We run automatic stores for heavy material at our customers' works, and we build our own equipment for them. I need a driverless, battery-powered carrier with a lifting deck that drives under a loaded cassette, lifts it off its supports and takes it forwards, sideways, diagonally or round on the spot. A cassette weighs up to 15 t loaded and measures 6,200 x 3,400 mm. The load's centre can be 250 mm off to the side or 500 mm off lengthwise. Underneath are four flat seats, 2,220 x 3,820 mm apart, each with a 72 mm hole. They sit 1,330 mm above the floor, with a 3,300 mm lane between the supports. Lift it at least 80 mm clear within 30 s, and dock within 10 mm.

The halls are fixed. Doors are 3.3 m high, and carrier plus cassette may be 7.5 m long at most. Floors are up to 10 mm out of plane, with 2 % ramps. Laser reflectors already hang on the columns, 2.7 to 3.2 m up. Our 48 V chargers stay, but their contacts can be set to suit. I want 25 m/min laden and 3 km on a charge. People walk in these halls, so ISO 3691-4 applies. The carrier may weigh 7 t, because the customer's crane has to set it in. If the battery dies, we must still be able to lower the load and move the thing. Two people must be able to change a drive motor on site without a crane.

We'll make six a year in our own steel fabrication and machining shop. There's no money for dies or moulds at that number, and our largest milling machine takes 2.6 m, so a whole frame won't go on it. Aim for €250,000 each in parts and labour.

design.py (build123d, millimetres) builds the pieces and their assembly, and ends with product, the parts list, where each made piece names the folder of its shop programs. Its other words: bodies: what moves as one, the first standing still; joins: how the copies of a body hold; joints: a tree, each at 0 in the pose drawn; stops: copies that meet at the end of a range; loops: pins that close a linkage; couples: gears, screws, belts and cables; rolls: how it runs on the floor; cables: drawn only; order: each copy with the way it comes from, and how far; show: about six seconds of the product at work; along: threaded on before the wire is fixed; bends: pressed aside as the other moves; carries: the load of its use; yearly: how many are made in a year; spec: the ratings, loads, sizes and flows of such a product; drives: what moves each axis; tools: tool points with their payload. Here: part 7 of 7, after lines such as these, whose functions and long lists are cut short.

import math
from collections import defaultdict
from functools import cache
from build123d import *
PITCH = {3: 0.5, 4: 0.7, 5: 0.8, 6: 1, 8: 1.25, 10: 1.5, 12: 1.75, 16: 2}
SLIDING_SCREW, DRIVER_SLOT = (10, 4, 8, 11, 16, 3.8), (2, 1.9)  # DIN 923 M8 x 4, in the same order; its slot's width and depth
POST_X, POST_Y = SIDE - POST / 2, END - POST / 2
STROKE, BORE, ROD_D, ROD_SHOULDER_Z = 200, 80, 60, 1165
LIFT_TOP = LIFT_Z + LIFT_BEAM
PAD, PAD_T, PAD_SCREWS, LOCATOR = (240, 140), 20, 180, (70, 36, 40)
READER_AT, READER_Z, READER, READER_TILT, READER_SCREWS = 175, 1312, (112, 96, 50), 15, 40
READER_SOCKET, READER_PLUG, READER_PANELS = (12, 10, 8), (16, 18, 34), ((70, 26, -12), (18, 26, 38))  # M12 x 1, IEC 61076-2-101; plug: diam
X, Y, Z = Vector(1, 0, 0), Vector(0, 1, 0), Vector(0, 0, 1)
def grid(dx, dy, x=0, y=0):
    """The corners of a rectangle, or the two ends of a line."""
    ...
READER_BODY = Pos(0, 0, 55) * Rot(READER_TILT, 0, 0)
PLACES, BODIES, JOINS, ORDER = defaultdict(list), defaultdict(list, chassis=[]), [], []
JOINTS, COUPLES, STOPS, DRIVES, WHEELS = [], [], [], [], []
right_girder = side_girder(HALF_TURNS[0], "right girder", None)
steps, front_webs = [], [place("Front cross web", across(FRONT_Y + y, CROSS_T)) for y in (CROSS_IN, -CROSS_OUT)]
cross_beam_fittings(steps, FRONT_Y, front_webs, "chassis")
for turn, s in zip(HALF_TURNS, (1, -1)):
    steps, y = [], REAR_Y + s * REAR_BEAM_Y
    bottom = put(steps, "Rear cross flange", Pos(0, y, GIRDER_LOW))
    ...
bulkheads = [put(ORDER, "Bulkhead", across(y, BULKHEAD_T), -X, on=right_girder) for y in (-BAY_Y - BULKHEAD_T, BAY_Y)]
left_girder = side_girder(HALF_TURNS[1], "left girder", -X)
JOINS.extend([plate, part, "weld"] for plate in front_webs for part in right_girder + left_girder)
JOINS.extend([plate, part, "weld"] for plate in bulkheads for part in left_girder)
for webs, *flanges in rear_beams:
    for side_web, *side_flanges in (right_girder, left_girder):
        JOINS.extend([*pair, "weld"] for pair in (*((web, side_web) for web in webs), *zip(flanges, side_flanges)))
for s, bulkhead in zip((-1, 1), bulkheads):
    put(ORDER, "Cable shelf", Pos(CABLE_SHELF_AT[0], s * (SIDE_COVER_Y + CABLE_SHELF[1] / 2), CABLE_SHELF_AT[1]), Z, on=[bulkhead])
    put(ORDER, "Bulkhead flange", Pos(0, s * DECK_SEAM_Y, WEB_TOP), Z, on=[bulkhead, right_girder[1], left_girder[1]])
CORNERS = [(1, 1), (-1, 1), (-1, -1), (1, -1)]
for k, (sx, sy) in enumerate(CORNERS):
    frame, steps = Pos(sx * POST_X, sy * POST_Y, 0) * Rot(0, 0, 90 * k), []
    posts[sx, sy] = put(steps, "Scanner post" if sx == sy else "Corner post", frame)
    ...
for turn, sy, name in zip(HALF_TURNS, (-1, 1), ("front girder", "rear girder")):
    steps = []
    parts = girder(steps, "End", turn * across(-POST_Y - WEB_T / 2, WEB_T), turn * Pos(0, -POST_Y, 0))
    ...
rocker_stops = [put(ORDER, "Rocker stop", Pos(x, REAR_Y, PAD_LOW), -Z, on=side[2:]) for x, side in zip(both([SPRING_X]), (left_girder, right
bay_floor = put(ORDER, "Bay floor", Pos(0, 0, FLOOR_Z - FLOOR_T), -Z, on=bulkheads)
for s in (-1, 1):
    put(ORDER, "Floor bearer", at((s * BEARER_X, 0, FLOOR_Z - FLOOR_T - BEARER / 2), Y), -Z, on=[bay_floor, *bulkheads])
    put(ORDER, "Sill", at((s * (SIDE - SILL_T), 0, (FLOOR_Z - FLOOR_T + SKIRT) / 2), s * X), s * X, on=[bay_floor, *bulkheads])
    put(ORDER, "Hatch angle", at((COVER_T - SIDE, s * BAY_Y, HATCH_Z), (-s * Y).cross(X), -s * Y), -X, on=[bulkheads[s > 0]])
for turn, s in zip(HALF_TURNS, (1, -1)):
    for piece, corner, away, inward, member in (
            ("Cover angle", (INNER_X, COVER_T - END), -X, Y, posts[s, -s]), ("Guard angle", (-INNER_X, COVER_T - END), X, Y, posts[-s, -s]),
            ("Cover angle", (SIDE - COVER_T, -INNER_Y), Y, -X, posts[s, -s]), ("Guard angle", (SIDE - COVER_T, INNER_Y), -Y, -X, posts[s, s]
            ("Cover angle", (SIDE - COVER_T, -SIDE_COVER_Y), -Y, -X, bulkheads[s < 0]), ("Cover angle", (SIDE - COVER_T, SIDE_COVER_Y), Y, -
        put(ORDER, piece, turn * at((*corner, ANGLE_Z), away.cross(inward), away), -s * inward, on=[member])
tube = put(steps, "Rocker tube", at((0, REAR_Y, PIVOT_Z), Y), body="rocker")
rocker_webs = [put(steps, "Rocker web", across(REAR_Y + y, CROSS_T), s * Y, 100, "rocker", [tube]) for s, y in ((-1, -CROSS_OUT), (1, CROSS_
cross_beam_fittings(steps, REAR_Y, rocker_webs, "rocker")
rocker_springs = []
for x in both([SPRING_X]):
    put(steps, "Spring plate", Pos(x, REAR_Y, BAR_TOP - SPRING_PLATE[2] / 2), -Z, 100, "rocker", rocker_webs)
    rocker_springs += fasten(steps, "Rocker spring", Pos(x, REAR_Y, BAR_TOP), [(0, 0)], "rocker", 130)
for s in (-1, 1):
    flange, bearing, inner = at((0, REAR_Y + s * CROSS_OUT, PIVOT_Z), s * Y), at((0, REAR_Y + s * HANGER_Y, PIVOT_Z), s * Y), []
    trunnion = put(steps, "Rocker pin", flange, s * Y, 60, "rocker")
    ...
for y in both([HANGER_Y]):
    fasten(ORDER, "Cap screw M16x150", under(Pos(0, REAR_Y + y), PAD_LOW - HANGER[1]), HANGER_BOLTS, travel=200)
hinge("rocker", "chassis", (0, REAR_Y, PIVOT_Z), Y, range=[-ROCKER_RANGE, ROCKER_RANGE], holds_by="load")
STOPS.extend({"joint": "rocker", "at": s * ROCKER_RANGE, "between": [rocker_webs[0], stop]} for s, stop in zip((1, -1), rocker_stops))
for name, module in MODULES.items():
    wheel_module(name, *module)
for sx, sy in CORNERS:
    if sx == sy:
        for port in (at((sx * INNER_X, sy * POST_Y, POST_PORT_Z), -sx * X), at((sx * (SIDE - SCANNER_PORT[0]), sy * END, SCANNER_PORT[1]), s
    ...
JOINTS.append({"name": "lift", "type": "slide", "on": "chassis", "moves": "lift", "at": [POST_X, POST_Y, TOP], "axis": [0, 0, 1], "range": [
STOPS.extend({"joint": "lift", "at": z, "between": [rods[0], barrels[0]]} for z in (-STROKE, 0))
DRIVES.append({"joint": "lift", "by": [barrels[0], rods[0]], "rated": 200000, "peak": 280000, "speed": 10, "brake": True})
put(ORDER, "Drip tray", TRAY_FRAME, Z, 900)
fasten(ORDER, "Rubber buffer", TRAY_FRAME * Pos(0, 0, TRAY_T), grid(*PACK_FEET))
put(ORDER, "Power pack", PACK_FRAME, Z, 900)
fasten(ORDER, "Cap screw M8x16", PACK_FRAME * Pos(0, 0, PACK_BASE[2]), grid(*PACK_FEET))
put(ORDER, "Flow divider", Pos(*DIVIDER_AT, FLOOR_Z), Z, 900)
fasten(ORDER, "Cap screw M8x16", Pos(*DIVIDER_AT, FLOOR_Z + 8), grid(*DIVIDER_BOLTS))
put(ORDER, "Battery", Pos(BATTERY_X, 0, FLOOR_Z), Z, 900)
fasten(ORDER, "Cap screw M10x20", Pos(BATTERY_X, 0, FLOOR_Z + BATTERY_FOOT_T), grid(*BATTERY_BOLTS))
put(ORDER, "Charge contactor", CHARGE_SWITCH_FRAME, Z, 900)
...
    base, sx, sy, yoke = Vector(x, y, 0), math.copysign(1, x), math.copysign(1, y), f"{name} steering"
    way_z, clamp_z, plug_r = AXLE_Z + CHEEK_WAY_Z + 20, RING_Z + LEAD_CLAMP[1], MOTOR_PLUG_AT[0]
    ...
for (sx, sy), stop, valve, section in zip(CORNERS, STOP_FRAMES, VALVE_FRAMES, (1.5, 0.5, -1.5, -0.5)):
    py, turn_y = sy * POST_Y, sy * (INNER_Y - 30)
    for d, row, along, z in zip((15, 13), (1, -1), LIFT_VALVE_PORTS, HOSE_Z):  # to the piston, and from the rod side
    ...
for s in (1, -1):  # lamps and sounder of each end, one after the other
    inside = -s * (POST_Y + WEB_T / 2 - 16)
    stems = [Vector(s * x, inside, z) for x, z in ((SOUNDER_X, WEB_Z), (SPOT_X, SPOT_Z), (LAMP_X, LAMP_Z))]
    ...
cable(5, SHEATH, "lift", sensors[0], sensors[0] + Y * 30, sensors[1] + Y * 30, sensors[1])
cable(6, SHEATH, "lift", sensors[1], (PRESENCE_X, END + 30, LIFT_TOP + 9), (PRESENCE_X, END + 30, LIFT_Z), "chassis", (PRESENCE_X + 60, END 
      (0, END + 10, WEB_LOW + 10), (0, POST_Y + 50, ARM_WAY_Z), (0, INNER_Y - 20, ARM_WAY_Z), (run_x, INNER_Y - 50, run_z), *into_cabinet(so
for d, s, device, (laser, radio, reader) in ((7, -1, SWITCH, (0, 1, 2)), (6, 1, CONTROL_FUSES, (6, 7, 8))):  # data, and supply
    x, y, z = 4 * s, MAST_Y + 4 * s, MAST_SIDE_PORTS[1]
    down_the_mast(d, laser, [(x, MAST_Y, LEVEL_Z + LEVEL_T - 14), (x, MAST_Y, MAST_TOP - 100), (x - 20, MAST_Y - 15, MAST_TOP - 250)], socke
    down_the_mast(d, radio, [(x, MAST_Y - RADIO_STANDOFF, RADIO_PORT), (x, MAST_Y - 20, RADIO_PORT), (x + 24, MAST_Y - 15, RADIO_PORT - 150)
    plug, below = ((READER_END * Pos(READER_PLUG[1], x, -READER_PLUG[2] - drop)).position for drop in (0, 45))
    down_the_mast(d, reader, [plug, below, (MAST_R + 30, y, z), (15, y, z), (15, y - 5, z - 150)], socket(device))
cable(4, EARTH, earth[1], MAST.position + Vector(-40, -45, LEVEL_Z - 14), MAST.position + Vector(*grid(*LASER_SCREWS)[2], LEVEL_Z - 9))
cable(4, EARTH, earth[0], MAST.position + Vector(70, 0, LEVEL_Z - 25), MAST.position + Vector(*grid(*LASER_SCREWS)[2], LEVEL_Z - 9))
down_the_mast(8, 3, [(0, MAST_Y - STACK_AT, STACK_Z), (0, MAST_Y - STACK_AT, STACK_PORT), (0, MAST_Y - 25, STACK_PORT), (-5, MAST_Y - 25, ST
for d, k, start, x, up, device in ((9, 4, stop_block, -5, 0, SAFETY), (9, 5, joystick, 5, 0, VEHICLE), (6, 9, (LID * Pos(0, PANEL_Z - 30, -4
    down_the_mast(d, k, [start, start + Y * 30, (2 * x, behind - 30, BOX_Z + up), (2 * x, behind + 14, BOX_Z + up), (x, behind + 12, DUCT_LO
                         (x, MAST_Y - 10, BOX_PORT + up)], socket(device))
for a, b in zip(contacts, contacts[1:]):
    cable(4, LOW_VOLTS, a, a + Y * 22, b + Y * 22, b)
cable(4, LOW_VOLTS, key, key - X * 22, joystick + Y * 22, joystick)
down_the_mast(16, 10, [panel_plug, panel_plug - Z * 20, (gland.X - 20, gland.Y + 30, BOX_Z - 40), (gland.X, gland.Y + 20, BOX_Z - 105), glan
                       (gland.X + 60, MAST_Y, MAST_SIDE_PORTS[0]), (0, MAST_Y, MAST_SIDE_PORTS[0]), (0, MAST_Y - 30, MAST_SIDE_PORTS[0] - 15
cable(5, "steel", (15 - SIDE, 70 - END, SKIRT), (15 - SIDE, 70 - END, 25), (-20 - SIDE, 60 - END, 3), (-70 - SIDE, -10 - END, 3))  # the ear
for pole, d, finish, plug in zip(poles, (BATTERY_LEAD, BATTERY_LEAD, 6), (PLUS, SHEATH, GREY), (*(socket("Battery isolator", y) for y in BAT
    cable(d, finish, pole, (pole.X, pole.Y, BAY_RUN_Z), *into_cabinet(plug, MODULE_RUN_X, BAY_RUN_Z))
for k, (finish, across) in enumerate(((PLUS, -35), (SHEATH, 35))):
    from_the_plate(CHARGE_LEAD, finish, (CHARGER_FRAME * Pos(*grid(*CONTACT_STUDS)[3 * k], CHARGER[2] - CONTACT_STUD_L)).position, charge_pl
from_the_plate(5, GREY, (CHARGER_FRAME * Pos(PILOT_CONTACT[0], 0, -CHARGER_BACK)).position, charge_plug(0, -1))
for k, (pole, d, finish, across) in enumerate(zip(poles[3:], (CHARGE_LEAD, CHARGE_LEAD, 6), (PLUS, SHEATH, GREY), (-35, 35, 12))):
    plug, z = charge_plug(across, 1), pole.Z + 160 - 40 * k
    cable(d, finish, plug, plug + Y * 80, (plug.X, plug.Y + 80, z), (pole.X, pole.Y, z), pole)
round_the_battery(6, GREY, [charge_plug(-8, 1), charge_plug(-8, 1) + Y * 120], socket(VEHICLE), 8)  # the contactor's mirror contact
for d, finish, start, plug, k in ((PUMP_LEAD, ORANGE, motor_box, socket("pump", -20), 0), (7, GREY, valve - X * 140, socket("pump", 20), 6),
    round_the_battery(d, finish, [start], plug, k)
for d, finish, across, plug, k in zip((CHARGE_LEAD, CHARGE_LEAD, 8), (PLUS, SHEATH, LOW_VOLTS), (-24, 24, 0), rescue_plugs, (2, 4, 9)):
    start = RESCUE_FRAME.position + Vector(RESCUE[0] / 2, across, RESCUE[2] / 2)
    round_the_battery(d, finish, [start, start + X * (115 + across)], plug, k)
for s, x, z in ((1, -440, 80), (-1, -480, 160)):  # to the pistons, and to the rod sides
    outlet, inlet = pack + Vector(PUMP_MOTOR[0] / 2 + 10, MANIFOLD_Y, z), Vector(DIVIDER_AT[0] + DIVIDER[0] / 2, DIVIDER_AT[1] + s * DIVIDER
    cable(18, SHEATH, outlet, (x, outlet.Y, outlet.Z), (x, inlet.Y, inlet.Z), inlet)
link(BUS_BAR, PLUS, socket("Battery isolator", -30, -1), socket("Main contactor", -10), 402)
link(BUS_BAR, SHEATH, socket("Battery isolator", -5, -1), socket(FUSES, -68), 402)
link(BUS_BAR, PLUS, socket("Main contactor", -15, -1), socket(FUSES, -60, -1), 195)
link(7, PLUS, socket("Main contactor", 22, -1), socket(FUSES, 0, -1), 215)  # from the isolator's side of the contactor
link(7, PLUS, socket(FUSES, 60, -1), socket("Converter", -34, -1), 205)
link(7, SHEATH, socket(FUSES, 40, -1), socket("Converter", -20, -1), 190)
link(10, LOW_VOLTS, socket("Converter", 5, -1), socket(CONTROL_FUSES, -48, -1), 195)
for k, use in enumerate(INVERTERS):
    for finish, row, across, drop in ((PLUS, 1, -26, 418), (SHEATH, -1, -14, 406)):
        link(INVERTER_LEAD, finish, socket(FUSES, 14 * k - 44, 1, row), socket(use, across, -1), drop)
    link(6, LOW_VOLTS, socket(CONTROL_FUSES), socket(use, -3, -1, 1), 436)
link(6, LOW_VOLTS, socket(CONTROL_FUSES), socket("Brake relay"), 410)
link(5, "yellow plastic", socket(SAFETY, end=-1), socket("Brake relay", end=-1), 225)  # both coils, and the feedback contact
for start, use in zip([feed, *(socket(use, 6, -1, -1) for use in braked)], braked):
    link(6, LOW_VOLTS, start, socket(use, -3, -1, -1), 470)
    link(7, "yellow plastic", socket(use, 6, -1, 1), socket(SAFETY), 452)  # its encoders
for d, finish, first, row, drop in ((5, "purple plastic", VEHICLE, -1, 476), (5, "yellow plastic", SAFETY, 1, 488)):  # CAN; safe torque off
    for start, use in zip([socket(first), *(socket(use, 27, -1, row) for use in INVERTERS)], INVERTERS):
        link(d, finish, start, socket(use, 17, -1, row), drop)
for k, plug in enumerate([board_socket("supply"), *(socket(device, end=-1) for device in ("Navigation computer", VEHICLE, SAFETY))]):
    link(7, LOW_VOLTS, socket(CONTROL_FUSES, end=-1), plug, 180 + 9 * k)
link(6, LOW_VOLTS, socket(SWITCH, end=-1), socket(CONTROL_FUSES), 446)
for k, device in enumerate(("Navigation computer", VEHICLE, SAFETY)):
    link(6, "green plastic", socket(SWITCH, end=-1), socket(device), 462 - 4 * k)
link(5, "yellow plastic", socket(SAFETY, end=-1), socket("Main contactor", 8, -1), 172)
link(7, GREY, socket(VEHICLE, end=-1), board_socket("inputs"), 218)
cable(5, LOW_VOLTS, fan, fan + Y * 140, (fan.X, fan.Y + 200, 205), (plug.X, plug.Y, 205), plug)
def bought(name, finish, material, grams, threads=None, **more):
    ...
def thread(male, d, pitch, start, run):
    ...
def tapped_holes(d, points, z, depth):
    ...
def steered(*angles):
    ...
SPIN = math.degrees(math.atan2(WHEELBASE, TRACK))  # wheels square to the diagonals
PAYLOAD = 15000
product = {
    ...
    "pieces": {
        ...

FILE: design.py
        "Code reader": bought("bar code reader 24 V 4 W on a swivel foot, with an M12 socket", "red paint", "aluminium", 900, tapped_holes(5, grid(READER_SCREWS, 0), 0, 12)
                              + [thread(True, READER_SOCKET[0], 1, (READER_BODY * Pos(READER[0] / 2, 0, 0)).position, X * READER_SOCKET[1])]),

        "Reader plug": bought("angled plug M12 x 1, moulded on the reader's lead", "orange plastic", "TPU", 20, [thread(False, READER_SOCKET[0], 1, (0, 0, 0), -X * READER_SOCKET[2])]),
        "Cassette sensor": bought("flat inductive sensor 24 V, 15 mm range", "blue plastic", "PBT-GF30", 120),
        "Button screw M5x10": {"bought": "ISO7380 M5x10", "finish": "zinc steel"},
        "Button screw M5x16": {"bought": "ISO7380 M5x16", "finish": "zinc steel"},
        "Button screw M6x10": {"bought": "ISO7380 M6x10", "finish": "zinc steel"},
        "Button screw M8x12": {"bought": "ISO7380 M8x12", "finish": "zinc steel"},
        "Button screw M8x16": {"bought": "ISO7380 M8x16", "finish": "zinc steel"},
        "Sliding screw": bought("pan head screw with shoulder DIN 923 M8 x 4, thread lock", "zinc steel", "steel", 12, [thread(True, 8, PITCH[8], (0, 0, 0), -Z * SLIDING_SCREW[3])]),
        "Cap screw M3x6": {"bought": "ISO4762 M3x6", "finish": "zinc steel"},
        "Cap screw M4x8": {"bought": "ISO4762 M4x8", "finish": "zinc steel"},
        "Cap screw M4x12": {"bought": "ISO4762 M4x12", "finish": "zinc steel"},
        "Cap screw M4x16": {"bought": "ISO4762 M4x16", "finish": "zinc steel"},
        "Cap screw M5x16": {"bought": "ISO4762 M5x16", "finish": "zinc steel"},
        "Cap screw M5x20": {"bought": "ISO4762 M5x20", "finish": "zinc steel"},
        "Cap screw M6x16": {"bought": "ISO4762 M6x16", "finish": "zinc steel"},
        "Cap screw M6x20": {"bought": "ISO4762 M6x20", "finish": "zinc steel"},
        "Cap screw M8x16": {"bought": "ISO4762 M8x16", "finish": "zinc steel"},
        "Cap screw M8x20": {"bought": "ISO4762 M8x20", "finish": "zinc steel"},
        "Cap screw M8x35": {"bought": "ISO4762 M8x35", "finish": "zinc steel"},
        "Cap screw M8x160": {"bought": "ISO4762 M8x160", "finish": "zinc steel"},
        "Cap screw M10x20": {"bought": "ISO4762 M10x20", "finish": "zinc steel"},
        "Cap screw M10x25": {"bought": "ISO4762 M10x25", "finish": "zinc steel"},
        "Cap screw M10x35": {"bought": "ISO4762 M10x35", "finish": "zinc steel"},
        "Cap screw M10x50": {"bought": "ISO4762 M10x50", "finish": "zinc steel"},
        "Cap screw M12x40": {"bought": "ISO4762 M12x40", "finish": "zinc steel"},
        "Cap screw M12x45": {"bought": "ISO4762 M12x45", "finish": "zinc steel"},
        "Cap screw M16x35": {"bought": "ISO4762 M16x35", "finish": "zinc steel"},
        "Cap screw M16x40": {"bought": "ISO4762 M16x40", "finish": "zinc steel"},
        "Cap screw M16x50": {"bought": "ISO4762 M16x50", "finish": "zinc steel"},
        "Cap screw M16x70": {"bought": "ISO4762 M16x70", "finish": "zinc steel"},
        "Cap screw M16x150": {"bought": "ISO4762 M16x150", "finish": "zinc steel"},
        "Countersunk screw M6x16": {"bought": "ISO10642 M6x16", "finish": "zinc steel"},
        "Countersunk screw M6x25": {"bought": "ISO10642 M6x25", "finish": "zinc steel"},
        "Hex bolt M6x45": {"bought": "ISO4017 M6x45", "finish": "zinc steel"},
        "Hex bolt M10x80": {"bought": "ISO4017 M10x80", "finish": "zinc steel"},
        "Hex bolt M12x30": {"bought": "ISO4017 M12x30", "finish": "zinc steel"},
        "Hex bolt M12x35": {"bought": "ISO4017 M12x35", "finish": "zinc steel"},
        "Set screw M10x12": {"bought": "ISO4026 M10x12", "finish": "zinc steel"},
        "Nut M6": {"bought": "ISO4032 M6", "finish": "zinc steel"},
        "Nut M10": {"bought": "ISO4032 M10", "finish": "zinc steel"},
        "Clinch nut M5": {"bought": "CLINCH M5", "finish": "zinc steel"},
        "Clinch nut M6": {"bought": "CLINCH M6", "finish": "zinc steel"},
        "Case dowel": {"bought": "ISO2338 10x30"},
        "Lid dowel": {"bought": "ISO2338 6x24"},
        "Seat dowel": {"bought": "ISO2338 10x40"},
        "Rod dowel": {"bought": "ISO2338 8x30"},
    },
    "bodies": dict(BODIES),
    "joins": JOINS,
    "joints": JOINTS,
    "stops": STOPS,
    "loops": LOOPS,
    "bends": [list(pair) for pair in zip(rocker_springs, rocker_stops)],
    "couples": COUPLES,
    "drives": DRIVES,
    "rolls": {"along": [0, -1, 0], "wheels": WHEELS},  # with its wheels steered it also runs sideways, slantwise and on the spot
    "tools": [{"on": pad, "at": [sx * POST_X, sy * POST_Y, LIFT_TOP + PAD_T], "payload_kg": PAYLOAD / len(pads)} for pad, (sx, sy) in zip(pads, CORNERS)],  # the 15 t cassette stands on all four pads
    "carries": [{"on": pads, "newtons": PAYLOAD * 9.81}],
    "cables": CABLES,
    "order": ORDER,
    "show": [
        {"move": {"lift": -STROKE}, "seconds": 1},
        {"move": {"roll": -900}, "seconds": 1.2},
        {"move": {"lift": 0}, "seconds": 1.2},
        {"move": {"roll": 0}, "seconds": 1.2},
        {"move": steered(90, 90, 90, 90), "seconds": 0.8},
        {"move": steered(SPIN, -SPIN, -SPIN, SPIN), "seconds": 0.8},
        {"move": steered(0, 0, 0, 0), "seconds": 0.6},
    ],
    "spec": {"grams": 6000000, "volts": 48},
}
